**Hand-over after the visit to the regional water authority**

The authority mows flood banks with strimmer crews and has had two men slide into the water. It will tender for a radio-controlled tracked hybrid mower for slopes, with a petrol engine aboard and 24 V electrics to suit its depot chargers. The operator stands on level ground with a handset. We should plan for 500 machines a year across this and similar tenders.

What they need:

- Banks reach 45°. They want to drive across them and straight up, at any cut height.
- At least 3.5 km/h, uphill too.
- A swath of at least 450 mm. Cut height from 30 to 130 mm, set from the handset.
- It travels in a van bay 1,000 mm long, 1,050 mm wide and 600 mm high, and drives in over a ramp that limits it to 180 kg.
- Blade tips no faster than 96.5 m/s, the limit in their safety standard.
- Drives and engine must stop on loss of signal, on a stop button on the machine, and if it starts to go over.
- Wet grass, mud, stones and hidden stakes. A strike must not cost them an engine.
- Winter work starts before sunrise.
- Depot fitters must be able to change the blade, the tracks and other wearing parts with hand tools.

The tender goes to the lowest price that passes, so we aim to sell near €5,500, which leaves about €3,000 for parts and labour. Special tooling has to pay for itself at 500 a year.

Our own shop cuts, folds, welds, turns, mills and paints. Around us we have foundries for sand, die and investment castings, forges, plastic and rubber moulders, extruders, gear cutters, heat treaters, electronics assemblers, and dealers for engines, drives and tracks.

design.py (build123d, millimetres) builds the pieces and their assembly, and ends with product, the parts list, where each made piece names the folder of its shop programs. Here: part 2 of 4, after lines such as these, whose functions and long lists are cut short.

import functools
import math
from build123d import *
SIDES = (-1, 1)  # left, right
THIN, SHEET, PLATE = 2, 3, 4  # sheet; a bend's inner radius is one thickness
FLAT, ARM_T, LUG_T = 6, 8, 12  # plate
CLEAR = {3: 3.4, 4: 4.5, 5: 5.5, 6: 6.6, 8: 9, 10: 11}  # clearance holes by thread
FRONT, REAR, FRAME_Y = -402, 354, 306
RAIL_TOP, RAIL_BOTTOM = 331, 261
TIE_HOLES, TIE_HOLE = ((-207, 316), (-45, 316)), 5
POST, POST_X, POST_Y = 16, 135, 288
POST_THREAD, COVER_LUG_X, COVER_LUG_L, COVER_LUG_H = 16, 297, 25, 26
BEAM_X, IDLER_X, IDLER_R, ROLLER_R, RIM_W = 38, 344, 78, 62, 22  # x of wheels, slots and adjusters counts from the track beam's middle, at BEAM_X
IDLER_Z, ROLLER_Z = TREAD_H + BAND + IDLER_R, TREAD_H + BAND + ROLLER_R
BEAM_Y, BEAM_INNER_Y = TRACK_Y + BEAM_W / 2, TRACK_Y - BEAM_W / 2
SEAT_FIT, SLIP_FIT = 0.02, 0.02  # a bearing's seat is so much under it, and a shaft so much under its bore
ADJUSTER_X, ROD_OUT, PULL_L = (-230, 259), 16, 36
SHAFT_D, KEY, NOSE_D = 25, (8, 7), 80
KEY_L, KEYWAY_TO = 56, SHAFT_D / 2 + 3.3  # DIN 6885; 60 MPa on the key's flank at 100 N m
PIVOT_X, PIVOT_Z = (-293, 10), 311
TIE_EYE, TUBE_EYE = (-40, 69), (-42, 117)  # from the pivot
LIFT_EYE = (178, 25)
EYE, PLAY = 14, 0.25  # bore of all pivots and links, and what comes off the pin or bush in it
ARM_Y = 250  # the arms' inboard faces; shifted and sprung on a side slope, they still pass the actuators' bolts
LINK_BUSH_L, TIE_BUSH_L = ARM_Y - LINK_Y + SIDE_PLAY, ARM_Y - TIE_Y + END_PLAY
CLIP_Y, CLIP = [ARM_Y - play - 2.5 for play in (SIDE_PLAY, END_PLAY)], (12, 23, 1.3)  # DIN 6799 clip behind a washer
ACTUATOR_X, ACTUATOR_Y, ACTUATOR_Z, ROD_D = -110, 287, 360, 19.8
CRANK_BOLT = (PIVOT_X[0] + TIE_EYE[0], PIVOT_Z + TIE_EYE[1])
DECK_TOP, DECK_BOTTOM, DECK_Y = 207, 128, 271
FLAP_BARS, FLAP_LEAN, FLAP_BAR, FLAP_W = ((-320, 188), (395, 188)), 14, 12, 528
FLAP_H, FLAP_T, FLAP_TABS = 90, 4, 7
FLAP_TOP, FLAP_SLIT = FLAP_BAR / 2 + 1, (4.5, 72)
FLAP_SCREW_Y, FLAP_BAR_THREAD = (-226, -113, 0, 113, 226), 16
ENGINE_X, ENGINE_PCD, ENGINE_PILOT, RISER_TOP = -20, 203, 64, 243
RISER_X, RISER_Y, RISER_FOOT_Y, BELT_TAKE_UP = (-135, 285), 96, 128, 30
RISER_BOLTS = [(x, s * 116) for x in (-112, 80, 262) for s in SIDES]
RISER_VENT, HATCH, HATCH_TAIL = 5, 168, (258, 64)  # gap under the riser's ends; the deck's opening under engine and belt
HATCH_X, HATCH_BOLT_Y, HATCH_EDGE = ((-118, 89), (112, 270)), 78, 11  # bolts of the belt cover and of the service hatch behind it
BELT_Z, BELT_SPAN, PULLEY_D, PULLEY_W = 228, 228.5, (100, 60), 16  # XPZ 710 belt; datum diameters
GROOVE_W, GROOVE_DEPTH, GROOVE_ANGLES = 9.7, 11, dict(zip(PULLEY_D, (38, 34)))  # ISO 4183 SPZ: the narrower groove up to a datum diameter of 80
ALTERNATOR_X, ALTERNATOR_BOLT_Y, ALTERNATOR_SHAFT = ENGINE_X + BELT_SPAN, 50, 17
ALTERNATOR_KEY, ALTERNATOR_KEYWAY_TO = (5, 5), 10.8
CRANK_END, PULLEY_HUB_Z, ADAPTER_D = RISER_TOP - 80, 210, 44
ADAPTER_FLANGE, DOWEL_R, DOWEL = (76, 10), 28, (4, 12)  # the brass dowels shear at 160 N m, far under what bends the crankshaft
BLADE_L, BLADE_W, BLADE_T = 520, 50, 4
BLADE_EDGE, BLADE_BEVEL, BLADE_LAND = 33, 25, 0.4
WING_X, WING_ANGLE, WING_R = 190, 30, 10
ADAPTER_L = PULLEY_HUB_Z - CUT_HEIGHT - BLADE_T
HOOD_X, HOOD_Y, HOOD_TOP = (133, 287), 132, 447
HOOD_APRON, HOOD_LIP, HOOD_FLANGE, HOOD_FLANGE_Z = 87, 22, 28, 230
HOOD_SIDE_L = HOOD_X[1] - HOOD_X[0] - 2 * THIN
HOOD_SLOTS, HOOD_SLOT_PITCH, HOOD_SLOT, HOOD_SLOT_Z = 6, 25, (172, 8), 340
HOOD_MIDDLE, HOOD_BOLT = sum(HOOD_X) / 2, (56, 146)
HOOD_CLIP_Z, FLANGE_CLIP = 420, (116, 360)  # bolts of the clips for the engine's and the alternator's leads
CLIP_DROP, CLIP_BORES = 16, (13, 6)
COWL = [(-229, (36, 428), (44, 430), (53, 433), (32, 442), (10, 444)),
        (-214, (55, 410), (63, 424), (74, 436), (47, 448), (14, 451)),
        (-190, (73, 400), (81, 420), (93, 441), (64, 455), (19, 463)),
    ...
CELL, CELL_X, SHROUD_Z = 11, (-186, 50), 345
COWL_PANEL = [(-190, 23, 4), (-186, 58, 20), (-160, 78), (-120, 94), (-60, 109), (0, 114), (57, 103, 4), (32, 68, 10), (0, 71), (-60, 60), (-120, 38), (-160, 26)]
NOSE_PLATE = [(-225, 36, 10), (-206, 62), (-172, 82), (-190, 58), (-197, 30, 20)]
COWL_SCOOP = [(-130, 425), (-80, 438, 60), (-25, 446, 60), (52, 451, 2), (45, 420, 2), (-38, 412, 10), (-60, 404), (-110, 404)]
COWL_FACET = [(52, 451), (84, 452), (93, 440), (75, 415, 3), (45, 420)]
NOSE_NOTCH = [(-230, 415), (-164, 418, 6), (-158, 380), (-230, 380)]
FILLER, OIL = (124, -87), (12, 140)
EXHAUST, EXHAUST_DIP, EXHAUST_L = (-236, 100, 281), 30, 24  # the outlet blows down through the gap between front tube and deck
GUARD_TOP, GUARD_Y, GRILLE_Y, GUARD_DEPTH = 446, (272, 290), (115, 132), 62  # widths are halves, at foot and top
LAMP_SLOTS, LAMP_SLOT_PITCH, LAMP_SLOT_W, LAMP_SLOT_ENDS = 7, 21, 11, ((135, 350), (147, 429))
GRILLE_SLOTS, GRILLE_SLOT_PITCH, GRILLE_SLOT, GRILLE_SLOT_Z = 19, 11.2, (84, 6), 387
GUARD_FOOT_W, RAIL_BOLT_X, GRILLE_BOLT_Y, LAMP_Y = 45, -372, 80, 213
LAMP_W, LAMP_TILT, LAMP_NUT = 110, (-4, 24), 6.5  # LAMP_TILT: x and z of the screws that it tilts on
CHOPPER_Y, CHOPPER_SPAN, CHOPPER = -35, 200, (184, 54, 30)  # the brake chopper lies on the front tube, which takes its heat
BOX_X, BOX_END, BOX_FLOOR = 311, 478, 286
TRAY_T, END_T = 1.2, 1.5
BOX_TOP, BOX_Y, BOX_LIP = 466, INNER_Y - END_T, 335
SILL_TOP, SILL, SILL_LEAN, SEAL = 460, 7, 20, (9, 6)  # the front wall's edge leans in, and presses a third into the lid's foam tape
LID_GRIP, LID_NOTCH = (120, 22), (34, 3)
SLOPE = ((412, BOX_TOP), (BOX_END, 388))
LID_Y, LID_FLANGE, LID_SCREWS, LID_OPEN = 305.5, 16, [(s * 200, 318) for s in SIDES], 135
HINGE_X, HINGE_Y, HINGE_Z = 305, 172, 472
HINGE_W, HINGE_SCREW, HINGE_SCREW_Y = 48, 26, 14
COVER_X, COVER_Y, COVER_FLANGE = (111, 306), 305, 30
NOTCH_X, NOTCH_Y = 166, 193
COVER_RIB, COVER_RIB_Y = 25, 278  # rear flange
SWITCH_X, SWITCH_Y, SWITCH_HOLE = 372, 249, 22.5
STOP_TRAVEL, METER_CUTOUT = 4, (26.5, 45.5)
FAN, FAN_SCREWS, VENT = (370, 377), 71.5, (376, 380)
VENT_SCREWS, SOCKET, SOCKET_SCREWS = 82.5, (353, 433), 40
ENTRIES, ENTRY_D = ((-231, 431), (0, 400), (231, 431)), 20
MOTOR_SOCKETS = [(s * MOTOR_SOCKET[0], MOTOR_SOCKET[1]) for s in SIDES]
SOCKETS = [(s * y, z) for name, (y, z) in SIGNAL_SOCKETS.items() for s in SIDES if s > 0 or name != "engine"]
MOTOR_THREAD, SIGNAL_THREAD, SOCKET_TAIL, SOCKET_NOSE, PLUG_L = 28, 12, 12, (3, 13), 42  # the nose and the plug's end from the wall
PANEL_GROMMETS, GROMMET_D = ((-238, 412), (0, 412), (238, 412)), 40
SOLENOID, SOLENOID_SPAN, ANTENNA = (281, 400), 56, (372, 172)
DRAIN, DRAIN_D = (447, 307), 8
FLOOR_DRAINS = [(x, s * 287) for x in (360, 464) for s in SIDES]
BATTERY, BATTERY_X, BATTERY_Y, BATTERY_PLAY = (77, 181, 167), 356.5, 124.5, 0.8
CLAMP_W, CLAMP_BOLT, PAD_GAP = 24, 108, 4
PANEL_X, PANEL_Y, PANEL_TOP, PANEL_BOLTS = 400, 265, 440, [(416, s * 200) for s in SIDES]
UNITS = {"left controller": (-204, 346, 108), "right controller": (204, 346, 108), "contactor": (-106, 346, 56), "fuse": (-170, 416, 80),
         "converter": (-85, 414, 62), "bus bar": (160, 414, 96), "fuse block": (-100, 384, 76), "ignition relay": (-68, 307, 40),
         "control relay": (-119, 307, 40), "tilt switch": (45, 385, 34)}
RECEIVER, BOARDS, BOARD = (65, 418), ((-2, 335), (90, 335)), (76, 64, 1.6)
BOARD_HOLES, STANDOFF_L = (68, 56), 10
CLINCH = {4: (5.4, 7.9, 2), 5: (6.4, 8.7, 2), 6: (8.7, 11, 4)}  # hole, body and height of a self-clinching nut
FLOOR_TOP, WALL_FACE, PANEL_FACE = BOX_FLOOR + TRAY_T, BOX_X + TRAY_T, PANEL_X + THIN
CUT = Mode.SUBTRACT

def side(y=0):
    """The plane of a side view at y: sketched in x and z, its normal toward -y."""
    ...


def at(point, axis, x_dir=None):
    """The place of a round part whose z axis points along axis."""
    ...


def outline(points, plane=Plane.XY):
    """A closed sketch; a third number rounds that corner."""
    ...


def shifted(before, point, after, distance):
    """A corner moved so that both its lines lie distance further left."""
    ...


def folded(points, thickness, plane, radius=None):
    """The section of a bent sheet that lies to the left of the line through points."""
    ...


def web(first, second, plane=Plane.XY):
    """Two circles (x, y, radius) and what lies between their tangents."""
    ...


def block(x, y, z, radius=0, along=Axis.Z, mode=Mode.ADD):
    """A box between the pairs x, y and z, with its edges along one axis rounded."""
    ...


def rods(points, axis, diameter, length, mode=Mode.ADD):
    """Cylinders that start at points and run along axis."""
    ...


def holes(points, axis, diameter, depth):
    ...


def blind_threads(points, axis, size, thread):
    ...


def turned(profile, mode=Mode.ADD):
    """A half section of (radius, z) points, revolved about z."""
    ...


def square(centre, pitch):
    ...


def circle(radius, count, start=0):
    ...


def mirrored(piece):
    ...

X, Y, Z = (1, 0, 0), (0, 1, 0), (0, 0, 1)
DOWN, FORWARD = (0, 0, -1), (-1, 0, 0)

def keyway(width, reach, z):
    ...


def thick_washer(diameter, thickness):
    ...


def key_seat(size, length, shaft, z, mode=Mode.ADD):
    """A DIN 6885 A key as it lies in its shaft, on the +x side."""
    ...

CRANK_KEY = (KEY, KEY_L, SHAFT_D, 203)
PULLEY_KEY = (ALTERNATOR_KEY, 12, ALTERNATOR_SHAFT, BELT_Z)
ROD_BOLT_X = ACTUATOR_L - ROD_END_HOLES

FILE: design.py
def hatch_plate(ends):
    block((ends[0] - HATCH_EDGE, ends[1] + HATCH_EDGE), (-HATCH_BOLT_Y - HATCH_EDGE, HATCH_BOLT_Y + HATCH_EDGE), (0, THIN), HATCH_EDGE)
    holes([(x, s * HATCH_BOLT_Y, 0) for x in ends for s in SIDES], Z, CLEAR[6], THIN)


def make_belt_cover():
    with BuildPart() as part:
        hatch_plate(HATCH_X[0])
        holes([(ENGINE_X, 0, 0)], Z, ADAPTER_D + 6, THIN)
    return part.part


def make_service_hatch():
    """It comes off with the blade in place: through it the belt is felt, and the alternator is levered back and bolted."""
    with BuildPart() as part:
        hatch_plate(HATCH_X[1])
    return part.part


def make_hanger():
    drop = DECK_TOP - PIVOT_Z - LIFT_EYE[1]
    with BuildPart() as part:
        with BuildSketch(side()):
            add(outline([(-46, drop), (13, drop), (13, 13, 12), (-10, 13, 12)]))
            Circle(EYE / 2, mode=CUT)
        extrude(amount=FLAT / 2, both=True)
    return part.part


ENGINE_BOLTS = circle(ENGINE_PCD / 2, 4, 45)


def make_riser():
    """A hat section with its ends turned down: engine and alternator stand on it, and the belt runs inside."""
    wall, roof, low, relief = RISER_Y - SHEET, RISER_TOP - SHEET, DECK_TOP + RISER_VENT, 2 * SHEET + 1
    hat = [(-RISER_FOOT_Y, DECK_TOP), (-wall, DECK_TOP), (-wall, roof), (wall, roof), (wall, DECK_TOP), (RISER_FOOT_Y, DECK_TOP)]
    ends = [(RISER_X[1], low), (RISER_X[1], RISER_TOP), (RISER_X[0], RISER_TOP), (RISER_X[0], low)]
    with BuildPart() as part:
        extrude(folded(hat, SHEET, Plane.YZ.offset(RISER_X[0] + relief)), RISER_X[1] - RISER_X[0] - 2 * relief)
        extrude(folded(ends, SHEET, side()), wall - SHEET, both=True)
        with BuildSketch(Plane.XY.offset(RISER_TOP)):
            with Locations((ENGINE_X, 0)):
                Circle(ENGINE_PILOT / 2 + 0.2)
                with Locations(*ENGINE_BOLTS):
                    Circle(CLEAR[8] / 2)
            with Locations((ALTERNATOR_X, 0)):
                SlotCenterToCenter(BELT_TAKE_UP, 30)
                with Locations(*[(0, s * ALTERNATOR_BOLT_Y) for s in SIDES]):
                    SlotCenterToCenter(BELT_TAKE_UP, CLEAR[8])
        extrude(amount=-SHEET, mode=CUT)
        holes([(x, y, DECK_TOP) for x, y in RISER_BOLTS], Z, CLEAR[8], SHEET)
    return part.part


def make_hood_side():
    """A slotted wall beside the alternator, with a foot on the deck. Its flanges are welded to the roof's apron and lip,
    which lifts the hood's sway to some 140 Hz, well over the engine's 25 and 50."""
    half, inner, outer = HOOD_SIDE_L / 2, HOOD_Y - 2 * THIN, HOOD_Y - THIN
    channel = [(half, outer - HOOD_FLANGE), (half, outer), (-half, outer), (-half, outer - HOOD_FLANGE)]
    with BuildPart() as part:
        extrude(folded([(inner, HOOD_TOP - THIN), (inner, DECK_TOP), (HOOD_BOLT[1] + 12, DECK_TOP)], THIN, Plane.YZ), half - 2 * THIN, both=True)
        extrude(folded(channel, THIN, Plane.XY.offset(HOOD_FLANGE_Z)), HOOD_TOP - 2 * THIN - HOOD_FLANGE_Z)
        holes([(-half, *FLANGE_CLIP)], X, CLEAR[6], HOOD_SIDE_L)
        with BuildSketch(side(HOOD_Y)):
            with Locations((0, HOOD_SLOT_Z)):
                with GridLocations(HOOD_SLOT_PITCH, 0, HOOD_SLOTS, 1):
                    SlotOverall(*HOOD_SLOT, rotation=90)
        extrude(amount=2 * THIN, mode=CUT)
        holes([(k * HOOD_BOLT[0], HOOD_BOLT[1], DECK_TOP) for k in SIDES], Z, CLEAR[6], THIN)
    return part.part


def make_hood_roof():
    with BuildPart() as part:
        section = [(HOOD_X[1], HOOD_TOP - HOOD_LIP), (HOOD_X[1], HOOD_TOP), (HOOD_X[0], HOOD_TOP), (HOOD_X[0], HOOD_TOP - HOOD_APRON)]
        extrude(folded(section, THIN, side()), HOOD_Y, both=True)
    return part.part


FLAP_BAR_L = 2 * (DECK_Y - SHEET) - 0.8  # it goes between the coated skirts with room to spare, and its bolts draw them in


def make_flap_bar():
    with BuildPart() as part:
        Box(FLAP_BAR, FLAP_BAR_L, FLAP_BAR)
        for s in SIDES:
            blind_threads([(0, s * FLAP_BAR_L / 2, 0)], (0, -s, 0), 6, FLAP_BAR_THREAD)
        holes([(-FLAP_BAR / 2, y, 0) for y in FLAP_SCREW_Y], X, 5, FLAP_BAR)
    return part.part


def make_flap():
    """Rubber, slit into seven tabs."""
    with BuildPart() as part:
        with BuildSketch(Plane.YZ):
            with Locations((0, FLAP_TOP - FLAP_H / 2)):
                RectangleRounded(FLAP_W, FLAP_H, 2)
            with Locations((0, FLAP_TOP - FLAP_H)):
                with GridLocations(FLAP_W / FLAP_TABS, 0, FLAP_TABS - 1, 1):
                    SlotOverall(2 * FLAP_SLIT[1], FLAP_SLIT[0], rotation=90, mode=CUT)
            with Locations(*[(y, 0) for y in FLAP_SCREW_Y]):
                Circle(CLEAR[5] / 2, mode=CUT)
        extrude(amount=FLAP_T)
    return part.part


def make_flap_strip():
    with BuildPart() as part:
        with BuildSketch(Plane.YZ):
            RectangleRounded(FLAP_W, FLAP_BAR, 2)
            with Locations(*[(y, 0) for y in FLAP_SCREW_Y]):
                Circle(CLEAR[5] / 2, mode=CUT)
        extrude(amount=THIN)
    return part.part


def groove(datum):
    """The V groove of an SPZ pulley about z = 0, from -z to +z."""
    rim = datum / 2 + 2
    floor = GROOVE_W / 2 - GROOVE_DEPTH * math.tan(math.radians(GROOVE_ANGLES[datum] / 2))
    return [(rim, -GROOVE_W / 2), (rim - GROOVE_DEPTH, -floor), (rim - GROOVE_DEPTH, floor), (rim, GROOVE_W / 2)]


def pulley_profile(datum, bore, hub):
    rim, half, b = datum / 2 + 2, PULLEY_W / 2, bore / 2
    low = -half - hub
    boss = [(ADAPTER_D / 2 - 0.5, low), (ADAPTER_D / 2, low + 0.5), (ADAPTER_D / 2, -half)] if hub else []
    return [(b + 0.5, low), *boss, (rim - 0.5, -half), (rim, 0.5 - half), *groove(datum), (rim, half - 0.5), (rim - 0.5, half), (b + 0.5, half),
            (b, half - 0.5), (b, low + 0.5)]


PULLEY_HUB = BELT_Z - PULLEY_W / 2 - PULLEY_HUB_Z


def make_engine_pulley():
    with BuildPart() as part:
        turned(pulley_profile(PULLEY_D[0], SHAFT_D, PULLEY_HUB))
        keyway(KEY[0], KEYWAY_TO, (-PULLEY_W / 2 - PULLEY_HUB, PULLEY_W / 2))
    return part.part


def make_alternator_pulley():
    with BuildPart() as part:
        turned(pulley_profile(PULLEY_D[1], ALTERNATOR_SHAFT, 0))
        keyway(ALTERNATOR_KEY[0], ALTERNATOR_KEYWAY_TO, (-PULLEY_W / 2, PULLEY_W / 2))
    return part.part


def make_belt():
    def loop(out, z):
        return web((0, 0, PULLEY_D[0] / 2 + out), (BELT_SPAN, 0, PULLEY_D[1] / 2 + out), Plane.XY.offset(z))

    inner = GROOVE_W / 2 - 8 * math.tan(math.radians(GROOVE_ANGLES[PULLEY_D[0]] / 2))
    with BuildPart() as part:
        extrude(loop(2, 0), GROOVE_W / 2 - 0.1, both=True)
        loft([loop(2.5, -GROOVE_W / 2 - 0.17), loop(-6, -inner), loop(-6, inner), loop(2.5, GROOVE_W / 2 + 0.17)], ruled=True, mode=CUT)
    return part.part


def adapter_profile():
    r, b, flange = ADAPTER_D / 2, SHAFT_D / 2, ADAPTER_FLANGE[0] / 2
    return [(b + 0.5, 0), (flange - 0.5, 0), (flange, 0.5), (flange, ADAPTER_FLANGE[1] - 0.5), (flange - 0.5, ADAPTER_FLANGE[1]), (r + 1.5, ADAPTER_FLANGE[1]),
            (r, ADAPTER_FLANGE[1] + 1.5),
            (r, ADAPTER_L - 0.5), (r - 0.5, ADAPTER_L), (b + 0.5, ADAPTER_L), (b, ADAPTER_L - 0.5), (b, 0.5)]


DOWEL_HOLE, DOWEL_DEPTH, PUNCH_HOLE = DOWEL[0] - 0.02, DOWEL[1] - BLADE_T + 0.5, 2.5


def make_blade_adapter():
    """Each shear pin stops on a step; a sheared stub is punched out through the small hole above it."""
    with BuildPart() as part:
        turned(adapter_profile())
        keyway(KEY[0], KEYWAY_TO, (0, ADAPTER_L))
        holes([(0, s * DOWEL_R, 0) for s in SIDES], Z, DOWEL_HOLE, DOWEL_DEPTH)
        holes([(0, s * DOWEL_R, 0) for s in SIDES], Z, PUNCH_HOLE, ADAPTER_FLANGE[1])
    return part.part


def make_blade_washer():
    """It clamps the blade out to the adapter's rim, and keeps the dowels in."""
    return thick_washer(ADAPTER_FLANGE[0], PLATE)


def blade_blank():
    """The blade before its edges are ground; it turns clockwise, seen from above."""
    tip, half, wing, root = BLADE_L / 2, BLADE_W / 2, WING_X, 8
    rise = (root + 4 + 28 * math.cos(math.radians(WING_ANGLE)), 28 * math.sin(math.radians(WING_ANGLE)))
    with BuildPart() as end:
        extrude(outline([(0, -half), (140, -half), (160, -BLADE_EDGE), (tip, -BLADE_EDGE), (tip, root), (wing, root), (wing, root - 6, 5),
                         (wing - 22, root - 6, 12), (wing - 50, half, 20), (0, half)]), BLADE_T)
        extrude(folded([(root - 1, 0), (root + 4, 0), rise], BLADE_T, Plane.YZ.offset(wing), WING_R), tip - wing)
    with BuildPart() as part:
        with PolarLocations(0, 2):
            add(end.part)
        holes([(0, 0, 0)], Z, 10.3, BLADE_T)
        holes([(s * DOWEL_R, 0, 0) for s in SIDES], Z, DOWEL[0] + 0.3, BLADE_T)
    return part.part


def make_blade():
    run = (BLADE_T - BLADE_LAND) / math.tan(math.radians(BLADE_BEVEL))
    with BuildPart() as part:
        add(blade_blank())
        for s in SIDES:
            extrude(outline([(-s * BLADE_EDGE, BLADE_LAND), (s * (run - BLADE_EDGE), BLADE_T), (-s * BLADE_EDGE, BLADE_T)], Plane.YZ), s * BLADE_L / 2,
                    mode=CUT)
    return part.part


def make_alternator():
    with BuildPart() as part:
        turned([(0, RISER_TOP), (60, RISER_TOP), (60, RISER_TOP + 108, 8), (50, RISER_TOP + 112), (48, RISER_TOP + 134, 6), (0, RISER_TOP + 134)])
        with Locations((0, 0, RISER_TOP + 34), (0, 0, RISER_TOP + 80)):
            with PolarLocations(60, 14, 6):
                Box(8, 10, 24, mode=CUT)
        rods([(20, s * 18, RISER_TOP + 134) for s in SIDES], Z, 6, 14)
        holes([(0, 0, RISER_TOP)], Z, 22.2, 100)
        holes([(0, s * ALTERNATOR_BOLT_Y, RISER_TOP) for s in SIDES], Z, 8, 20)
    return part.part


ALTERNATOR_NUT_Z, ALTERNATOR_THREAD = BELT_Z - PULLEY_W / 2, 14


def make_alternator_shaft():
    r, top, end = (ALTERNATOR_SHAFT - SLIP_FIT) / 2, BELT_Z + PULLEY_W / 2, ALTERNATOR_NUT_Z - ALTERNATOR_THREAD
    with BuildPart() as part:
        turned([(0, end), (6, end), (6, top - PULLEY_W + 1), (r, top - PULLEY_W + 1), (r, top), (11, top), (11, RISER_TOP + 99.9), (0, RISER_TOP + 99.9)])
        key_seat(*PULLEY_KEY, mode=CUT)
    return part.part


# ---------------------------------------------------------------- Engine, about its crankshaft

def make_engine_block():
    with BuildPart() as starter:
        turned([(0, 268), (25, 268), (25, 342), (23, 343), (21, 353), (15, 356), (0, 356)])
    with BuildPart() as part:
        turned([(0, RISER_TOP - 3), (ENGINE_PILOT / 2, RISER_TOP - 3), (ENGINE_PILOT / 2, RISER_TOP), (92, RISER_TOP), (98, RISER_TOP + 40),
                (98, RISER_TOP + 48), (92, RISER_TOP + 50), (90, SHROUD_Z), (0, SHROUD_Z)])
        for x, y in ENGINE_BOLTS:
            extrude(web((0.75 * x, 0.75 * y, 20), (x, y, 13), Plane.XY.offset(RISER_TOP)), 24)
        block((-205, -70), (-38, 38), (272, SHROUD_Z), 16, Axis.X)
        for k in range(8):
            block((-104 - 12 * k, -100 - 12 * k), (-54, 54), (264, SHROUD_Z), 10, Axis.X)
        block((-242, -200), (-52, 52), (268, SHROUD_Z), 10, Axis.X)
        rods([(-215, 52, 310)], Y, 30, 23)  # exhaust port
        rods([(-180, -38, 315)], (0, -1, 0), 42, 70)  # carburettor
        rods([(-180, -84, 300)], DOWN, 22, 36)  # its fuel valve
        with Locations((-53, 138, 0)):  # starter motor
            add(starter.part)
        block((-68, -38), (60, 130), (275, 300))
        rods([(-53, 160, 300)], Y, 6, 16)
        rods([(*OIL, 280)], Z, 24, 20)  # oil filler
        block((OIL[0] - 10, OIL[0] + 10), (85, OIL[1]), (280, 298))
        for s in SIDES:  # control brackets
            block((33, 103), (s * 126, s * 129), (330, 380))
            block((33, 55), (s * 60, s * 129), (330, 334))
            block((33, 103), (s * 119, s * 129), (377, 380))
            block((60, 95), (s * 128, s * 131), (366, 372), 2.9, Axis.Y)  # rib
            rods([(41, s * 129, 362)], (0, s, 0), 11, 5)
            holes([(41, s * 134, 362)], (0, -s, 0), 5, 3)
        holes([(0, 0, RISER_TOP - 3)], Z, 30.2, 90)
        holes([(x, y, RISER_TOP) for x, y in ENGINE_BOLTS], Z, 8, 20)
    return part.part


def cowl_section(x, skirt, crease, brim, foot, shoulder):
    def point(p, s):
        return s * p[0], p[1]

    lip, swell = (brim[0] - 1.5, brim[1] + 6), ((foot[0] + shoulder[0]) / 2, foot[1] + 0.8 * (shoulder[1] - foot[1]))
    under = (brim[0] - 5, brim[1] - 1)
    with BuildSketch(Plane.YZ.offset(x)) as sketch:
        with BuildLine():
            Line(point(skirt, -1), skirt)
            for s in SIDES:
                Polyline(*[point(p, s) for p in (skirt, crease, under, brim, lip, foot)])
                Bezier(point(foot, s), point(swell, s), point(shoulder, s))
            Bezier(shoulder, (0, shoulder[1] + shoulder[0] / 14), point(shoulder, -1))
        make_face()
    return sketch.sketch


def cowl_cells(shell):
    """Where the cells of the honeycomb lie on both flanks of the dome."""
    flank = max((face for face in shell.faces() if face.center().Y > 40), key=lambda face: face.center().Z)
    field = offset(outline(COWL_PANEL), -2, mode=Mode.PRIVATE).face()
    for column in range(26):
        x = CELL_X[0] + column * CELL * 0.87
        a, b = next(pair for pair in zip(COWL, COWL[1:]) if pair[1][0] >= x)
        foot = a[4][0] + (b[4][0] - a[4][0]) * (x - a[0]) / (b[0] - a[0])
        for row in range(8):
            y = foot - 5.5 - (row + column % 2 / 2) * CELL * 0.84
            for point, normal in flank.find_intersection_points(Axis((x, y, 600), DOWN))[:field.is_inside((x, y, 0))]:
                for s in SIDES:
                    yield Plane((point.X, s * point.Y, point.Z), x_dir=(normal.Z, 0, -normal.X), z_dir=(normal.X, s * normal.Y, normal.Z))


def both_halves(points):
    return points + [(x, -y, *rest) for x, y, *rest in points[::-1]]


def make_engine_cowl():
    with BuildPart() as shell:
        loft([cowl_section(*row) for row in COWL])
    with BuildPart() as cell:
        with BuildSketch(Plane.XY.offset(1)):
            RegularPolygon(CELL * 0.46, 6)
        extrude(amount=-7)
    with BuildPart() as panels:  # a skin of 1.5 comes off the dome
        extrude(outline(COWL_PANEL, Plane.XY.offset(450)), 60, dir=Z)
        mirror(about=Plane.XZ)
        add(Pos(0, 0, -1.5) * shell.part, mode=CUT)
    with BuildPart() as plate:
        extrude(outline(both_halves(NOSE_PLATE), Plane.XY.offset(436)), 40, dir=Z)
        add(Pos(0, 0, 3) * shell.part, mode=Mode.INTERSECT)
    with BuildPart() as part:
        add([shell.part, plate.part])
        add(panels.part, mode=CUT)
        turned([(38, 498), (44, 498), (44, 510), (38, 510)], CUT)  # ring round the starter's cap
        for x, z in ((-160, 481), (-148, 488)):
            block((x - 4, x + 4), (-8, 8), (z - 8, z + 12), mode=CUT)  # nose vents
        extrude(outline([(-14, 10, 4), (0, 14, 20), (14, 10, 4), (12, -6, 14), (0, -15, 3), (-12, -6, 14)],
                        Plane((-174, 0, 466), x_dir=(0, -1, 0), z_dir=(-0.56, 0, 0.83))), 9, dir=(-0.56, 0, 0.83))  # shield
        for s in SIDES:
            for points, y, slope in ((COWL_SCOOP, 113, 0.06), (COWL_FACET, 137, -0.36)):
                extrude(outline(points, Plane((0, s * y, 0), x_dir=(1, s * slope, 0), z_dir=(s * slope, -1, 0))), 40, dir=(0, s, 0), mode=CUT)
            extrude(outline(NOSE_NOTCH, side(s * 42)), 60, dir=(0, s, 0), mode=CUT)
        holes([(*FILLER, 380)], Z, 52, 140)
        holes([(FILLER[0] + 4, FILLER[1] - 6, 462)], Z, 100, 60)  # room for the hand on the fuel cap
        holes([(OIL[0] - 4, 112, 375)], Y, 84, 30)
        holes([(0, 0, 380)], Z, 216, 18)
        with Locations(*[Location(plane) for plane in cowl_cells(shell.part)]):
            add(cell.part, mode=CUT, clean=False)
    return part.part

def make_engine_tank():
    """Fan shroud, fuel tank with its neck and cap, oil filler tube and choke handle."""
    with BuildPart() as neck:
        turned([(0, 388), (20.5, 388), (20.5, 440, 5), (16, 445), (16, 466), (25.5, 466), (25.5, 469), (22, 469), (22, 474), (24.5, 474), (24.5, 477),
                (23.5, 477), (23.5, 489), (0, 489)])
    with BuildPart() as crown:
        turned([(0, 508), (26, 508), (12, 514, 30), (0, 515)])
    with BuildPart() as part:
        extrude(web((0, 0, 112), (-170, 0, 58), Plane.XY.offset(SHROUD_Z)), 43)
        rods([(0, 0, SHROUD_Z)], Z, 216, 53)
        block((100, 143), (-119, 119), (296, 388), 16)
        block((60, 120), (-118, 118), (SHROUD_Z, 388), 10)
        rods([(*OIL, 300)], Z, 34, 71)
        block((OIL[0] - 6, OIL[0] + 6), (100, OIL[1]), (352, 358))
        with BuildSketch(Plane((*FILLER, 489))):
            Circle(29)
            with PolarLocations(31, 12):
                Circle(3.5, mode=CUT)
        extrude(amount=19)
        with Locations(FILLER):
            add([neck.part, crown.part])
        block((108, 126), (-236, -116), (318, 322))
        rods([(117, -228, 322)], Z, 8, 26)
        with Locations((117, -228, 346)):
            Cone(7, 10, 24, align=(Align.CENTER, Align.CENTER, Align.MIN))
        block((91, 143), (-235, -221), (368, 380), 5, Axis.X)
    return part.part


def make_starter_grip():
    with BuildPart() as part:
        for centre, length, width in (((122, 112, 388), 9, 7), ((120, 114, 454), 11, 9), ((102, 116, 472), 20, 11), ((91, 115, 489), 21, 11),
                                      ((84, 114, 497), 15, 8)):
            with BuildSketch(Plane(centre)):
                Ellipse(length, width)
        loft(ruled=True)
        with Locations((84, 114, 497)):  # ribs for the fingers
            with GridLocations(6, 0, 5, 1):
                Box(2.5, 30, 5, mode=CUT)
    return part.part


def make_air_filter():
    with BuildPart() as part:
        block((-240, -120), (-196, -108), (285, 388), 22)
        block((-243, -117), (-199, -112), (388, 403), 24)
        fillet(part.edges().group_by(Axis.Z)[-1], 7)
        rods([(-222, -190, 351)], (0, -1, 0), 22, 12)
    return part.part


def make_silencer():
    way = Vector(FORWARD).rotate(Axis.Y, -EXHAUST_DIP)
    with BuildPart() as part:
        block((-240, -112), (75, 190), (268, 342), 18, Axis.X)
        with Locations((-176, 190, 305)):
            with GridLocations(14, 0, 7, 1):
                Box(6, 6, 30, mode=CUT)
        rods([EXHAUST], way, 22, EXHAUST_L)
        holes([EXHAUST], way, 18, EXHAUST_L)
    return part.part


def make_valve_cover():
    with BuildPart() as part:
        block((-246, -242), (-54, 54), (276, 366), 16, Axis.X)
        block((-268, -246), (-44, 44), (284, 362), 18, Axis.X)
        fillet(part.edges().group_by(Axis.X)[0], 8)
        block((-268, -266), (-30, 30), (298, 350), 12, Axis.X, CUT)  # pressed panel
        rods([(-246, i * 48, z) for i in SIDES for z in (288, 354)], FORWARD, 8, 5)  # its screws
    return part.part


def make_oil_cap():
    with BuildPart() as part:
        turned([(0, 371), (23, 371), (22, 388, 3), (12, 395), (0, 395)])
        extrude(outline([(-23, 372), (23, 372), (23, 392), (13, 399), (11, 412, 6), (-11, 412, 6), (-13, 399), (-23, 392)], Plane.YZ), 3.5, both=True)
    return part.part


def make_crankshaft():
    r, shoulder = (SHAFT_D - SLIP_FIT) / 2, BELT_Z + PULLEY_W / 2
    with BuildPart() as part:
        turned([(0, CRANK_END), (r - 1, CRANK_END), (r, CRANK_END + 1), (r, shoulder), (15, shoulder), (15, RISER_TOP + 86.9), (0, RISER_TOP + 86.9)])
        key_seat(*CRANK_KEY, mode=CUT)
        holes([(0, 0, CRANK_END)], Z, 10, 32)
    return part.part


# ---------------------------------------------------------------- Guard and lamps

GUARD_FOOT, GUARD_SOLE = RAIL_TOP + 1, RAIL_TOP + SHEET


def make_lamp_hood_right():
    """A slotted face, a roof over the lamp, and an inner wall; face and wall are welded to the grille's foot."""
    root, inner = GUARD_TOP - 2 * SHEET, GRILLE_Y[1] + 2 * SHEET
    with BuildPart() as part:
        extrude(folded([(FRONT + GUARD_DEPTH, GUARD_TOP), (FRONT, GUARD_TOP), (FRONT, root - 0.5)], SHEET, side(GUARD_Y[1])), GUARD_Y[1] - inner)
        with BuildSketch(Plane.YZ.offset(FRONT)):
            add(outline([(GRILLE_Y[0], GUARD_FOOT), (GUARD_Y[0], GUARD_FOOT, 2), (GUARD_Y[1], root - 0.5), (GUARD_Y[1], root), (GRILLE_Y[1], root)]))
            for k in range(LAMP_SLOTS):
                add(web(*[(y + k * LAMP_SLOT_PITCH, z, LAMP_SLOT_W / 2) for y, z in LAMP_SLOT_ENDS]), mode=CUT)
        extrude(amount=SHEET)
        wall = [(inner + 1, GUARD_TOP), (GRILLE_Y[1], GUARD_TOP), (GRILLE_Y[0] + 1, GUARD_SOLE + 0.5)]
        extrude(folded(wall, SHEET, Plane.YZ.offset(FRONT + 2 * SHEET + 1)), GUARD_FOOT_W - 2 * SHEET - 1)
    return part.part


def make_lamp_hood_left():
    return mirrored(make_lamp_hood_right())


def make_grille():
    """Its foot runs on under both lamps."""
    root, lap = RAIL_TOP + 2 * SHEET, 6
    with BuildPart() as part:
        extrude(folded([(FRONT - SHEET, root + 0.5), (FRONT - SHEET, RAIL_TOP), (FRONT + GUARD_FOOT_W, RAIL_TOP)], SHEET, side()), GRILLE_Y[0] - 2, both=True)
        block((FRONT + SHEET, FRONT + GUARD_FOOT_W), (-GUARD_Y[0], GUARD_Y[0]), (RAIL_TOP, GUARD_SOLE), 3)
        with BuildSketch(Plane.YZ.offset(FRONT - SHEET)):
            add(outline([(-GRILLE_Y[0] - lap, root), (GRILLE_Y[0] + lap, root), (GRILLE_Y[1] + lap, GUARD_TOP - 2, 2), (-GRILLE_Y[1] - lap, GUARD_TOP - 2, 2)]))
            with Locations((0, GRILLE_SLOT_Z)):
                with GridLocations(GRILLE_SLOT_PITCH, 0, GRILLE_SLOTS, 1):
                    SlotOverall(*GRILLE_SLOT, rotation=90, mode=CUT)
        extrude(amount=SHEET)
        holes([(RAIL_BOLT_X, s * GRILLE_BOLT_Y, RAIL_TOP) for s in SIDES], Z, CLEAR[6], SHEET)
        holes([(RAIL_BOLT_X, s * LAMP_Y, RAIL_TOP) for s in SIDES], Z, CLEAR[8], SHEET)
    return part.part


def make_lamp():
    with BuildPart() as part:
        block((-17, 10), (-LAMP_W / 2, LAMP_W / 2), (22, 100), 12, Axis.X)
        block((-17, -14), (-53, 53), (24, 98), 11, Axis.X, CUT)
        for s in SIDES:
            block((-11, 5), (s * (LAMP_W / 2 - 14), s * LAMP_W / 2), (16, 40), 5, Axis.Y)
            holes([(LAMP_TILT[0], s * LAMP_W / 2, LAMP_TILT[1])], (0, -s, 0), 6, 12)
        with Locations((10, 0, 61)):
            with GridLocations(0, 9, 1, 10):
                Box(10, 5, 80, mode=CUT)
        with Locations(*[at((-14, y, z), X) for y in (-33, 0, 33) for z in (45, 77)]):
            Cone(15, 5, 10, align=(Align.CENTER, Align.CENTER, Align.MIN), mode=CUT)
    return part.part


def make_lamp_lens():
    with BuildPart() as part:
        block((-20, -14), (-53, 53), (24, 98), 11, Axis.X)
        fillet(part.edges().group_by(Axis.X)[0], 2.5)
    return part.part


def make_lamp_bracket():
    half = LAMP_W / 2 + THIN
    with BuildPart() as part:
        extrude(folded([(-half, 33), (-half, 0), (half, 0), (half, 33)], THIN, Plane.YZ.offset(-13)), 26)
        holes([(LAMP_TILT[0], -half, LAMP_TILT[1])], Y, CLEAR[6], 2 * half)
        hexagon(HEXAGON[8][0], THIN, THIN + LAMP_NUT)  # weld nut
        holes([(0, 0, 0)], Z, 8, THIN + LAMP_NUT)
        holes([(0, 0, 0)], Z, CLEAR[8], THIN)
    return part.part


def make_chopper():
    """A switch and its resistor in one finned case; x runs along the front tube."""
    length, width, height = CHOPPER
    with BuildPart() as part:
        block((-CHOPPER_SPAN / 2 - 8, CHOPPER_SPAN / 2 + 8), (-width / 2, width / 2), (0, THIN), 3)
        block((-length / 2, length / 2), (-width / 2, width / 2), (THIN, height))
        with Locations((0, 0, height)):
            with GridLocations(0, 8, 1, 6):
                Box(length, 4, 12, mode=CUT)
        block((-length / 2, 24 - length / 2), (-width / 2, width / 2), (height - 14, height), mode=CUT)
        rods([(12 - length / 2, s * 10, height - 14) for s in SIDES], Z, 5, 8)
        holes([(s * CHOPPER_SPAN / 2, 0, 0) for s in SIDES], Z, CLEAR[6], THIN)
    return part.part


# ---------------------------------------------------------------- Control box

CLAMP_BOLTS = [(BATTERY_X, s * BATTERY_Y + k * CLAMP_BOLT) for s in SIDES for k in SIDES]
HINGE_SCREW_YS = [s * HINGE_Y + k * HINGE_SCREW_Y for s in SIDES for k in SIDES]
SOLENOID_SCREWS = [(SOLENOID[0], SOLENOID[1] + s * SOLENOID_SPAN / 2) for s in SIDES]


def make_box_tray():
    lean, back = math.radians(SILL_LEAN), BOX_END - THIN
    sill = [(BOX_X + SILL * math.sin(lean), SILL_TOP), (BOX_X, SILL_TOP - SILL * math.cos(lean))]
    with BuildPart() as part:
        extrude(folded([*sill, (BOX_X, BOX_FLOOR), (back, BOX_FLOOR), (back, BOX_LIP)], TRAY_T, side()), BOX_Y, both=True)
        holes([(BOX_X, y, HINGE_Z - HINGE_SCREW) for y in HINGE_SCREW_YS], X, CLINCH[4][0], TRAY_T)
        for places, diameter in ((ENTRIES, ENTRY_D), (MOTOR_SOCKETS, MOTOR_THREAD + 0.5), (SOCKETS, SIGNAL_THREAD + 0.5), (SOLENOID_SCREWS, CLINCH[4][0])):
            holes([(BOX_X, y, z) for y, z in places], X, diameter, TRAY_T)
        for places, diameter in ((PANEL_BOLTS, CLEAR[6]), (CLAMP_BOLTS, CLINCH[6][0]), (FLOOR_DRAINS, DRAIN_D)):
            holes([(x, y, BOX_FLOOR) for x, y in places], Z, diameter, TRAY_T)
        holes([(back, y, z) for y, z in LID_SCREWS], FORWARD, CLINCH[5][0], TRAY_T)
    return part.part


LID_LINE = [(BOX_END, BOX_FLOOR), SLOPE[1], SLOPE[0], (BOX_X, BOX_TOP)]


def box_end(grille):
    """An end wall with three rings of air slots."""
    edge = [shifted(a, b, c, 2 * THIN) for a, b, c in zip([None, *LID_LINE], LID_LINE, [*LID_LINE[1:], None])]
    with BuildSketch() as sketch:
        add(outline([(BOX_X, BOX_FLOOR), *edge]))
        with Locations(grille):
            with PolarLocations(0, 4):
                for radius, half in ((13, 22), (23, 31), (33, 35)):
                    SlotArc(Edge.make_circle(radius, start_angle=-half, end_angle=half), 6, mode=CUT)
    return sketch.sketch


SOCKET_HOLES = [(SOCKET[0] + s * SOCKET_SCREWS / 2, SOCKET[1]) for s in SIDES]


def make_box_end_left():
    with BuildPart() as part:
        extrude(side() * box_end(FAN), END_T / 2, both=True)
        holes([(x, -END_T / 2, z) for x, z in square(FAN, FAN_SCREWS)], Y, CLEAR[4], END_T)
        holes([(x, -END_T / 2, z) for x, z in SOCKET_HOLES], Y, CLINCH[4][0], END_T)
        holes([(SOCKET[0], -END_T / 2, SOCKET[1])], Y, 22.5, END_T)
    return part.part


def make_box_end_right():
    with BuildPart() as part:
        extrude(side() * box_end(VENT), END_T / 2, both=True)
        holes([(x, -END_T / 2, z) for x, z in square(VENT, VENT_SCREWS)], Y, CLINCH[4][0], END_T)
        holes([(DRAIN[0], -END_T / 2, DRAIN[1])], Y, DRAIN_D, END_T)
    return part.part


def lid_panel(start, end):
    """A plane on the lid's outside: x from start toward end, z outward."""
    along = Vector(end[0] - start[0], 0, end[1] - start[1]).normalized()
    return Plane((start[0], 0, start[1]), x_dir=along, z_dir=(along.Z, 0, -along.X))


METER = Location(lid_panel(SLOPE[1], SLOPE[0])) * Pos(math.dist(*SLOPE) / 2, 0, 0)


def make_lid():
    """Top, slope and back in one piece, with mitred flanges over the end walls."""
    channel = [(LID_Y, -LID_FLANGE), (LID_Y, 0), (-LID_Y, 0), (-LID_Y, -LID_FLANGE)]
    with BuildPart() as part:
        extrude(folded(LID_LINE, THIN, side()), LID_Y - 2 * THIN, both=True)
        for k, (start, end) in enumerate(zip(LID_LINE, LID_LINE[1:])):
            panel, first, last = lid_panel(start, end), 3 * (k > 0), math.dist(start, end) - 3 * (k < 2)
            extrude(folded(channel, THIN, Plane(panel.from_local_coords((first, 0, 0)), x_dir=panel.y_dir, z_dir=panel.x_dir)), last - first)
        for corner in zip(LID_LINE, LID_LINE[1:], LID_LINE[2:]):
            extrude(web((*shifted(*corner, 2 * THIN + 1.5), 1.05), (*shifted(*corner, 2 * LID_FLANGE), 1.05), side()), LID_Y, both=True, mode=CUT)
        tongue = [(s * LID_GRIP[0] / 2, BOX_FLOOR - LID_GRIP[1], 10) for s in SIDES] + [(-s * LID_GRIP[0] / 2, BOX_FLOOR) for s in SIDES]
        extrude(outline(tongue, Plane.YZ.offset(BOX_END - THIN)), THIN)
        with Locations((SOCKET[0], -LID_Y, BOX_TOP - LID_FLANGE)):
            Box(LID_NOTCH[0], 2 * THIN, 2 * LID_NOTCH[1], mode=CUT)
        holes([(*ANTENNA, BOX_TOP)], DOWN, CLEAR[6], THIN)
        holes([(SWITCH_X, y, BOX_TOP) for y in (0, SWITCH_Y)], DOWN, SWITCH_HOLE, THIN)
        holes([(HINGE_X + HINGE_SCREW, y, BOX_TOP) for y in HINGE_SCREW_YS], DOWN, CLINCH[4][0], THIN)
        holes([(BOX_END, y, z) for y, z in LID_SCREWS], FORWARD, CLEAR[5], THIN)
        with Locations(METER):
            Box(*METER_CUTOUT, 4 * THIN, mode=CUT)
    return part.part


def make_lid_seal():
    with BuildPart() as part:
        block((BOX_X, BOX_X + SEAL[0]), (0.5 - BOX_Y, BOX_Y - 0.5), (BOX_TOP - THIN - SEAL[1], BOX_TOP - THIN))
    return part.part


COVER_BOLTS = [(x, s * POST_Y) for x in (POST_X, COVER_LUG_X) for s in SIDES]


def make_top_cover():
    start, end, low = COVER_X[0] + 2 * THIN + 1, COVER_X[1] - 2 * THIN - 1, BOX_TOP - COVER_FLANGE
    with BuildPart() as part:
        extrude(folded([(COVER_Y, low), (COVER_Y, BOX_TOP), (-COVER_Y, BOX_TOP), (-COVER_Y, low)], THIN, Plane.YZ.offset(start)), COVER_X[1] - start)
        extrude(folded([(start + 1, BOX_TOP), (COVER_X[0], BOX_TOP), (COVER_X[0], low)], THIN, side()), COVER_Y - 2 * THIN, both=True)
        block((COVER_X[0] - 20, NOTCH_X), (-NOTCH_Y, NOTCH_Y), (low, BOX_TOP), 6, mode=CUT)
        block((end, COVER_X[1]), (-COVER_RIB_Y - THIN, COVER_RIB_Y + THIN), (low, BOX_TOP), mode=CUT)
        extrude(folded([(COVER_X[1], BOX_TOP - COVER_RIB), (COVER_X[1], BOX_TOP), (end - 1, BOX_TOP)], THIN, side()), COVER_RIB_Y, both=True)
        for s in SIDES:  # room for the hinges' screws
            block((end, COVER_X[1]), (s * (HINGE_Y - HINGE_W / 2), s * (HINGE_Y + HINGE_W / 2)), (low - 10, HINGE_Z - HINGE_SCREW + 6), 5, Axis.X, CUT)
        holes([(x, y, BOX_TOP) for x, y in COVER_BOLTS], DOWN, CLEAR[6], THIN)
    return part.part


UNIT_SCREWS = [(y + s * span / 2, z) for y, z, span in UNITS.values() for s in SIDES]
STANDOFFS = [(y + i * BOARD_HOLES[0] / 2, z + j * BOARD_HOLES[1] / 2) for y, z in BOARDS for i in SIDES for j in SIDES]


def make_electrics_plate():
    with BuildPart() as part:
        extrude(folded([(PANEL_X, PANEL_TOP), (PANEL_X, FLOOR_TOP), (PANEL_X + 28, FLOOR_TOP)], THIN, side()), PANEL_Y, both=True)
        holes([(PANEL_X, y, z) for y, z in UNIT_SCREWS], X, CLINCH[4][0], THIN)
        holes([(PANEL_X, y, z) for y, z in STANDOFFS], X, 4.2, THIN)
        holes([(PANEL_X, y, z) for y, z in PANEL_GROMMETS], X, GROMMET_D, THIN)
        holes([(x, y, FLOOR_TOP) for x, y in PANEL_BOLTS], Z, CLINCH[6][0], THIN)
    return part.part


def make_battery_clamp():
    """A Z over the battery's end, with two arms round its corners."""
    end, flank, top = BATTERY[1] / 2 + BATTERY_PLAY, BATTERY[0] / 2 + BATTERY_PLAY, BATTERY[2] + PAD_GAP
    with BuildPart() as part:
        extrude(folded([(end - 24, top), (end, top), (end, 0), (CLAMP_BOLT + 12, 0)], THIN, Plane.YZ), CLAMP_W / 2, both=True)
        extrude(folded([(-flank, end - 16), (-flank, end), (flank, end), (flank, end - 16)], THIN, Plane.XY.offset(24)), CLAMP_W)
        holes([(0, CLAMP_BOLT, 0)], Z, CLEAR[6], THIN)
    return part.part


def make_battery_pad():
    end = BATTERY[1] / 2 - 3
    with BuildPart() as part:
        block((-CLAMP_W / 2, CLAMP_W / 2), (end - 20, end), (BATTERY[2], BATTERY[2] + PAD_GAP))  # 6 thick as sold; drawn squeezed by a third
    return part.part


def make_relay_board():
    with BuildPart() as part:
        with BuildSketch():
            RectangleRounded(BOARD[0], BOARD[1], 2)
            with GridLocations(*BOARD_HOLES, 2, 2):
                Circle(1.6, mode=CUT)
        extrude(amount=BOARD[2])
    return part.part


def make_battery():
    depth, width, height = BATTERY
    with BuildPart() as part:
        block((-depth / 2, depth / 2), (-width / 2, width / 2), (0, height))
        chamfer(part.edges().group_by(Axis.Z)[-1] + part.edges().filter_by(Axis.Z), 1.5)
        for s in SIDES:
            block((-depth / 2, 22 - depth / 2), (s * (width / 2 - 26), s * width / 2), (height - 20, height), mode=CUT)
            block((4 - depth / 2, 18 - depth / 2), (s * (width / 2 - 16), s * (width / 2 - 13)), (height - 20, height - 4))  # terminal
    return part.part


def unit(name, body, height):
    """A bought unit on a flange with two screw holes; x runs across the electrics plate."""
    span = UNITS[name][2]
    with BuildPart() as part:
        block((-span / 2 - 5, span / 2 + 5), (-body[1] / 2, body[1] / 2), (0, THIN), 3)
        block((-body[0] / 2, body[0] / 2), (-body[1] / 2, body[1] / 2), (THIN, height), 3)
        holes([(s * span / 2, 0, 0) for s in SIDES], Z, CLEAR[4], THIN)
    return part.part


def make_controller():
    with BuildPart() as part:
        add(unit("left controller", (96, 76), 40))
        with Locations((0, -8, 40)):
            with GridLocations(8, 0, 11, 1):
                Box(4, 62, 16, mode=CUT)
        rods([(x, 31, 40) for x in (-32, -16, 0, 16, 32)], Z, 7, 6)
        block((-20, 20), (38, 42), (20, 32), 1, Axis.Y)  # keyed header for key, radio, sensors and brake
    return part.part


def make_contactor():
    with BuildPart() as part:
        add(unit("contactor", (42, 46), 50))
        rods([(s * 12, 8, 50) for s in SIDES], Z, 8, 12)
        rods([(s * 12, -14, 50) for s in SIDES], Z, 4, 8)
    return part.part


def make_fuse():
    """One stud from the battery, and one behind each of its four fuses."""
    with BuildPart() as part:
        add(unit("fuse", (68, 40), 16))
        rods([(-22, 10, 16), *[(17 * k - 25.5, -11, 16) for k in range(4)]], Z, 6, 8)
    return part.part


def make_fuse_block():
    """Two feed studs, each for two blade fuses."""
    with BuildPart() as part:
        add(unit("fuse block", (64, 22), 16))
        with Locations((0, 3, 19)):
            with GridLocations(10, 0, 4, 1):
                Box(4, 11, 6)
        rods([(10 * k - 15, -7.5, 16) for k in range(4)], Z, 3, 8)
        rods([(s * 26, 0, 16) for s in SIDES], Z, 5, 8)
    return part.part


def make_relay():
    with BuildPart() as part:
        add(unit("ignition relay", (28, 26), 26))
        with Locations((0, 0, 30)):
            with GridLocations(16, 12, 2, 2):
                Box(6.3, 0.8, 8)
    return part.part


def make_tilt_switch():
    with BuildPart() as part:
        add(unit("tilt switch", (22, 16), 14))
        rods([(s * 6, 0, 14) for s in SIDES], Z, 3, 5)
    return part.part


def make_antenna():
    """A low dome, with the lid as its ground plane."""
    with BuildPart() as part:
        turned([(0, 0), (16, 0), (14, 12, 5), (0, 13)])
    return part.part


def make_converter():
    return unit("converter", (48, 30), 18)


def make_bus_bar():
    with BuildPart() as part:
        add(unit("bus bar", (84, 22), 12))
        rods([(x, 0, 12) for x in (-32, -16, 0, 16, 32)], Z, 6, 10)
    return part.part


def make_receiver():
    with BuildPart() as part:
        block((-24, 24), (-13, 13), (0, 15), 3)
        block((12, 22), (-10, 10), (9, 15), mode=CUT)
    return part.part


def make_solenoid():
    with BuildPart() as part:
        block((-12, 12), (-36, 36), (0, THIN), 5)
        block((-18, 18), (-20, 20), (THIN, 26), 8)
        rods([(0, s * 11, 26) for s in SIDES], Z, 6, 12)
        holes([(0, s * SOLENOID_SPAN / 2, 0) for s in SIDES], Z, CLEAR[4], THIN)
    return part.part


def make_fan():
    with BuildPart() as part:
        block((-40, 40), (-40, 40), (0, 25), 4)
        holes([(0, 0, 0)], Z, 76, 25)
        rods([(0, 0, 2)], Z, 30, 23)
        for turn in (45, -45):
            with Locations((0, 0, 24)):
                Box(80, 4, 2, rotation=(0, 0, turn))
        with Locations((0, 0, 12)):
            with PolarLocations(25, 7):
                Box(23, 17, 1.2, rotation=(40, 0, 0))
        holes([(x, y, 0) for x, y in square((0, 0), FAN_SCREWS)], Z, CLEAR[4], 25)
    return part.part


def louvred(size, screws, window, slats, thickness):
    with BuildPart() as part:
        with BuildSketch():
            RectangleRounded(size, size, 4)
            with GridLocations(screws, screws, 2, 2):
                Circle(CLEAR[4] / 2, mode=CUT)
        extrude(amount=thickness)
        with BuildSketch():
            RectangleRounded(window, window, 14)
            with GridLocations(0, window / (slats + 1), 1, slats):
                Rectangle(window, 2, mode=CUT)
        extrude(amount=thickness, mode=CUT)
    return part.part


def make_fan_grille():
    return louvred(85, FAN_SCREWS, 70, 13, 4)


def make_vent():
    return louvred(92, VENT_SCREWS, 80, 17, 3)


def make_charge_socket():
    with BuildPart() as part:
        with BuildSketch():
            for s in SIDES:
                add(web((0, 0, 13), (s * SOCKET_SCREWS / 2, 0, 6)))
        extrude(amount=3)
        block((-15, 15), (-12, 13), (3, 9), 4)  # flap
        rods([(-12, 14, 5)], X, 6, 24)
        rods([(0, 0, 0)], DOWN, 22, 24)
        holes([(s * SOCKET_SCREWS / 2, 0, 0) for s in SIDES], Z, CLEAR[4], 3)
    return part.part


def switch_body(bezel, height):
    with BuildPart() as part:
        turned([(0, -40), (10, -40), (10, -14), (11, -14), (11, 0), (bezel / 2, 0), (bezel / 2, height - 1), (bezel / 2 - 1, height), (0, height)])
        with GridLocations(9, 9, 2, 2):
            with Locations((0, 0, -43)):
                Box(3, 1, 6)  # terminals
    return part.part


def make_stop_switch():
    with BuildPart() as part:
        add(switch_body(37, 12))
        holes([(0, 0, 8 - STOP_TRAVEL)], Z, 33.2, 12)
    return part.part


def make_stop_button():
    with BuildPart() as part:
        turned([(0, 8), (16.5, 8), (16.5, 17), (21, 18, 1.5), (21, 24, 3), (0, 25)])
    return part.part


def make_main_switch():
    return switch_body(30, 11)


def make_switch_knob():
    with BuildPart() as part:
        rods([(0, 0, 11)], Z, 23, 2)
        block((-3, 3), (-11, 11), (13, 28), 2)
    return part.part


def make_panel_nut(thread, flats):
    with BuildPart() as part:
        with BuildSketch():
            RegularPolygon(flats / 2, 6, major_radius=False)
            Circle(thread / 2, mode=CUT)
        extrude(amount=4)
    return part.part


def make_socket(thread):
    """z points out of the box. The rib in its mouth lets the plug in one way only."""
    r, (flange, end) = thread / 2, SOCKET_NOSE
    with BuildPart() as part:
        turned([(0, -SOCKET_TAIL), (r, -SOCKET_TAIL), (r, 0), (r + 2.5, 0), (r + 2.5, flange), (r, flange), (r, end), (r - 1.2, end), (r - 1.7, end - 0.5),
                (r - 1.7, flange + 2), (0, flange + 2)])
        block((r - 3, r - 1.5), (-0.7, 0.7), (flange, end - 0.5))
    return part.part


def make_plug(thread):
    """Its coupling ring screws onto the socket's nose."""
    r, (flange, end) = thread / 2, SOCKET_NOSE
    with BuildPart() as part:
        turned([(0, flange + 2), (r - 1.8, flange + 2), (r - 1.8, end), (r, end), (r, flange + 1), (r + 2, flange + 1), (r + 2, end + 4), (r + 1, end + 5),
                (r + 1, PLUG_L - 10), (0.75 * r, PLUG_L), (0, PLUG_L)])
        block((r - 3.1, r - 1.5), (-0.8, 0.8), (flange, end), mode=CUT)
    return part.part


def make_voltmeter():
    half = (METER_CUTOUT[0] / 2 - 0.15, METER_CUTOUT[1] / 2 - 0.15)
    with BuildPart() as part:
        block((-14.5, 14.5), (-24, 24), (0, 1.5), 1)
        block((-half[0], half[0]), (-half[1], half[1]), (-14, 0))
        for s in SIDES:  # sprung catches
            extrude(outline([(s * half[1], -THIN), (s * (half[1] + 0.7), -THIN), (s * half[1], -THIN - 5)], Plane.YZ), 5, both=True)
            block((-half[0], half[0]), (s * (half[1] - 1), s * (half[1] - 2.5)), (-12, 0), mode=CUT)
    return part.part


def make_grommet():
    r = GROMMET_D / 2
    with BuildPart() as part:
        turned([(r - 2, -2), (r + 2, -2), (r + 2, 0), (r, 0), (r, THIN), (r + 2, THIN), (r + 2, THIN + 2), (r - 2, THIN + 2)])
    return part.part


def make_cable_entry(ways):
    """A split plug of rubber that closes round each cable and grips it."""
    r = ENTRY_D / 2
    with BuildPart() as part:
        turned([(0, -2), (r + 2, -2), (r + 2, 0), (r, 0), (r, TRAY_T), (r + 2, TRAY_T), (r + 2, TRAY_T + 2), (0, TRAY_T + 2)])
        for across, diameter in ways:
            holes([(across, 0, -2)], Z, diameter, TRAY_T + 4)
    return part.part


def make_p_clip(bore):
    with BuildPart() as part:
        block((-8, CLIP_DROP), (-7.5, 7.5), (0, THIN))
        rods([(CLIP_DROP, -7.5, bore / 2 + THIN)], Y, bore + 2 * THIN - 0.2, 15)
        holes([(CLIP_DROP, -7.5, bore / 2 + THIN)], Y, bore, 15)
        holes([(0, 0, 0)], Z, CLEAR[6], THIN)
    return part.part


def make_push_clip():
    with BuildPart() as part:
        rods([(0, 0, 0)], Z, 9, 1.5)
        rods([(0, 0, 0)], DOWN, TIE_HOLE + 0.04, PLATE)
        rods([(-2.5, 0, CLIP_BORES[0] / 2 + THIN)], X, CLIP_BORES[0] + 2.4, 5)
        holes([(-2.5, 0, CLIP_BORES[0] / 2 + THIN)], X, CLIP_BORES[0], 5)
    return part.part


def make_hinge_base():
    """The leaf on the box's front wall, with the pin and the lugs that stop the lid."""
    half, back = HINGE_W / 2, BOX_X - HINGE_X
    with BuildPart() as part:
        block((back - 4, back), (-half, half), (-34, -8))
        for s in SIDES:
            with BuildSketch(side(s * (half - 6))):
                Circle(5)
                add(outline([(back - 4, -9), (back, -9), (back, -5), (4, 0), (back - 4, 0)]))
                Rectangle(9.5, 4, rotation=LID_OPEN, align=(Align.MIN, Align.CENTER))
            extrude(amount=6, both=True)
        rods([(0, -half, 0)], Y, 5, HINGE_W)
        holes([(back, s * HINGE_SCREW_Y, -HINGE_SCREW) for s in SIDES], FORWARD, CLEAR[4], 4)
    return part.part


def make_hinge_leaf():
    half, low = HINGE_W / 2, BOX_TOP - HINGE_Z
    with BuildPart() as part:
        block((6.3, 37), (-half, half), (low, low + 4), 2)
        with BuildSketch(side()):
            Circle(5)
            add(outline([(2, -4), (5, low), (9, low), (9, low + 4), (2, low + 4)]))
            Circle(2.55, mode=CUT)
        extrude(amount=half - 12.2, both=True)
        holes([(HINGE_SCREW, s * HINGE_SCREW_Y, low) for s in SIDES], Z, CLEAR[4], 4)
    return part.part


# ---------------------------------------------------------------- Standard parts

HEXAGON = {4: (7, 3.2), 6: (10, 5.2), 8: (13, 6.8), 10: (16, 8.4), 12: (18, 12)}  # across flats, height of the nut
FLANGE_HEAD = {6: (13.5, 8, 6.6), 8: (17, 10, 8), 10: (20.8, 13, 9.2)}  # ISO 4162: flange, across flats, height
PAN_HEAD = {3: (5.6, 2.4), 4: (8, 3.1), 5: (9.5, 3.7)}
WASHER = {8: (8.4, 24, 2), 10: (10.5, 20, 2), 14: (15, 28, 2.5)}  # ISO 7093 for M8, else ISO 7089


def hexagon(flats, z0, z1):
    with BuildPart() as prism:
        with BuildSketch(Plane.XY.offset(z0)):
            RegularPolygon(flats / 2, 6, major_radius=False)
        extrude(amount=z1 - z0)
        turned([(0, z0), (flats, z0), (flats, z1 - flats / 3.4), (flats / 2 - 0.2, z1), (0, z1)], Mode.INTERSECT)
    add(prism.part)


def shank(d, length):
    return [(0, -length), (d / 2 - 0.5, -length), (d / 2, 0.5 - length), (d / 2, 0)]


@functools.cache
def flange_bolt(d, length):
    flange, flats, height = FLANGE_HEAD[d]
    with BuildPart() as part:
        turned([*shank(d, length), (flange / 2, 0), (flange / 2, 1.2), (flats / 2 - 1, 2.8), (0, 2.8)])
        hexagon(flats, 1, height)
    return part.part


def hexagon_bolt(d, length):
    with BuildPart() as part:
        turned([*shank(d, length), (0, 0)])
        hexagon(HEXAGON[d][0], 0, 0.64 * d)
    return part.part


@functools.cache
def pan_screw(d, length):
    head, height = PAN_HEAD[d]
    with BuildPart() as part:
        turned([*shank(d, length), (head / 2, 0), (head / 2, height, height / 2), (0, height)])
        with Locations((0, 0, height)):
            for turn in (0, 90):
                Box(d, d / 5, height, rotation=(0, 0, turn), mode=CUT)
    return part.part


@functools.cache
def nut(d, collar=0):
    flats, height = HEXAGON[d]
    with BuildPart() as part:
        hexagon(flats, 0, height)
        if collar:
            rods([(0, 0, height)], Z, flats - 1, collar)
        holes([(0, 0, 0)], Z, d, height + collar)
    return part.part


def make_pulley_nut():
    with BuildPart() as part:
        add(nut(12))
        turned([(6, 0), (13, 0), (13, 1.8), (8, 4), (6, 4)])
    return part.part


@functools.cache
def ring(bore, outside, height):
    with BuildPart() as part:
        with BuildSketch():
            Circle(outside / 2)
            Circle(bore / 2, mode=CUT)
        extrude(amount=height)
    return part.part


def bearing_rings(size, inner):
    return ring(size[0], inner, size[2]), ring(inner + 0.6, size[1], size[2])


@functools.cache
def clinch_nut(d):
    hole, body, height = CLINCH[d]
    with BuildPart() as part:
        turned([(d / 2, -0.9), (hole / 2, -0.9), (hole / 2, 0), (body / 2, 0), (body / 2, height), (d / 2, height)])
    return part.part


def make_clip():
    with BuildPart() as part:
        with BuildSketch():
            Circle(CLIP[1] / 2)
            Circle(CLIP[0] / 2, mode=CUT)
            Rectangle(CLIP[1], 0.85 * CLIP[0], align=(Align.MIN, Align.CENTER), mode=CUT)
        extrude(amount=CLIP[2])
    return part.part


def make_dowel():
    r, length = DOWEL[0] / 2, DOWEL[1]
    with BuildPart() as part:
        turned([(0, 0), (r - 0.4, 0), (r, 0.4), (r, length - 0.4), (r - 0.4, length), (0, length)])
    return part.part


# ---------------------------------------------------------------- Places

def out(s, x, y, z):
    """On side s, with z pointing outboard."""
    return at((x, s * y, z), (0, s, 0), X)


def inboard(s, x, y, z):
    return at((x, s * y, z), (0, -s, 0), X)


def turn_for(s):
    return Rot(0, 0, 90 - 90 * s)


def rear_face(y, z, x=PANEL_FACE):
    return at((x, y, z), X, Y)


def actuator_place(s):
    along = Vector(CRANK_BOLT[0] - ACTUATOR_X, 0, CRANK_BOLT[1] - ACTUATOR_Z).normalized()
    return at((ACTUATOR_X, s * ACTUATOR_Y, ACTUATOR_Z), (along.Z, 0, -along.X), along)


WHEELS = [(s, x, z) for s in SIDES for x, z in ((-IDLER_X, IDLER_Z), (0, ROLLER_Z), (IDLER_X, IDLER_Z))]
# An adjuster on each leg of the beam keeps the axle square: the leg's y, the side that it faces, the way to the idler, and the lug's x
ADJUSTERS = [(s * y, s * k, way, lug) for s in SIDES for way, lug in zip(SIDES, ADJUSTER_X) for k, y in zip(SIDES, (BEAM_INNER_Y, BEAM_Y))]
PIVOTS = [(s, x) for s in SIDES for x in PIVOT_X]
ROD_DIRECTION = Plane(actuator_place(1)).x_dir
ROD_BOLT = Vector(ACTUATOR_X, 0, ACTUATOR_Z) + ROD_DIRECTION * ROD_BOLT_X
EYE_BOLTS = [(s, x, z) for s in SIDES for x, z in ((ACTUATOR_X, ACTUATOR_Z), (ROD_BOLT.X, ROD_BOLT.Z))]

FLAP_PLACES = [Pos(x, 0, z) * Rot(0, FLAP_LEAN, 0) * turn_for(s) for s, (x, z) in zip(SIDES, FLAP_BARS)]
TIE_Z, LIFT_Z, LINK_OUT = PIVOT_Z + TIE_EYE[1], PIVOT_Z + LIFT_EYE[1], ARM_Y - LINK_BUSH_L
ENGINE, ALTERNATOR = Pos(ENGINE_X, 0, 0), Pos(ALTERNATOR_X, 0, 0)
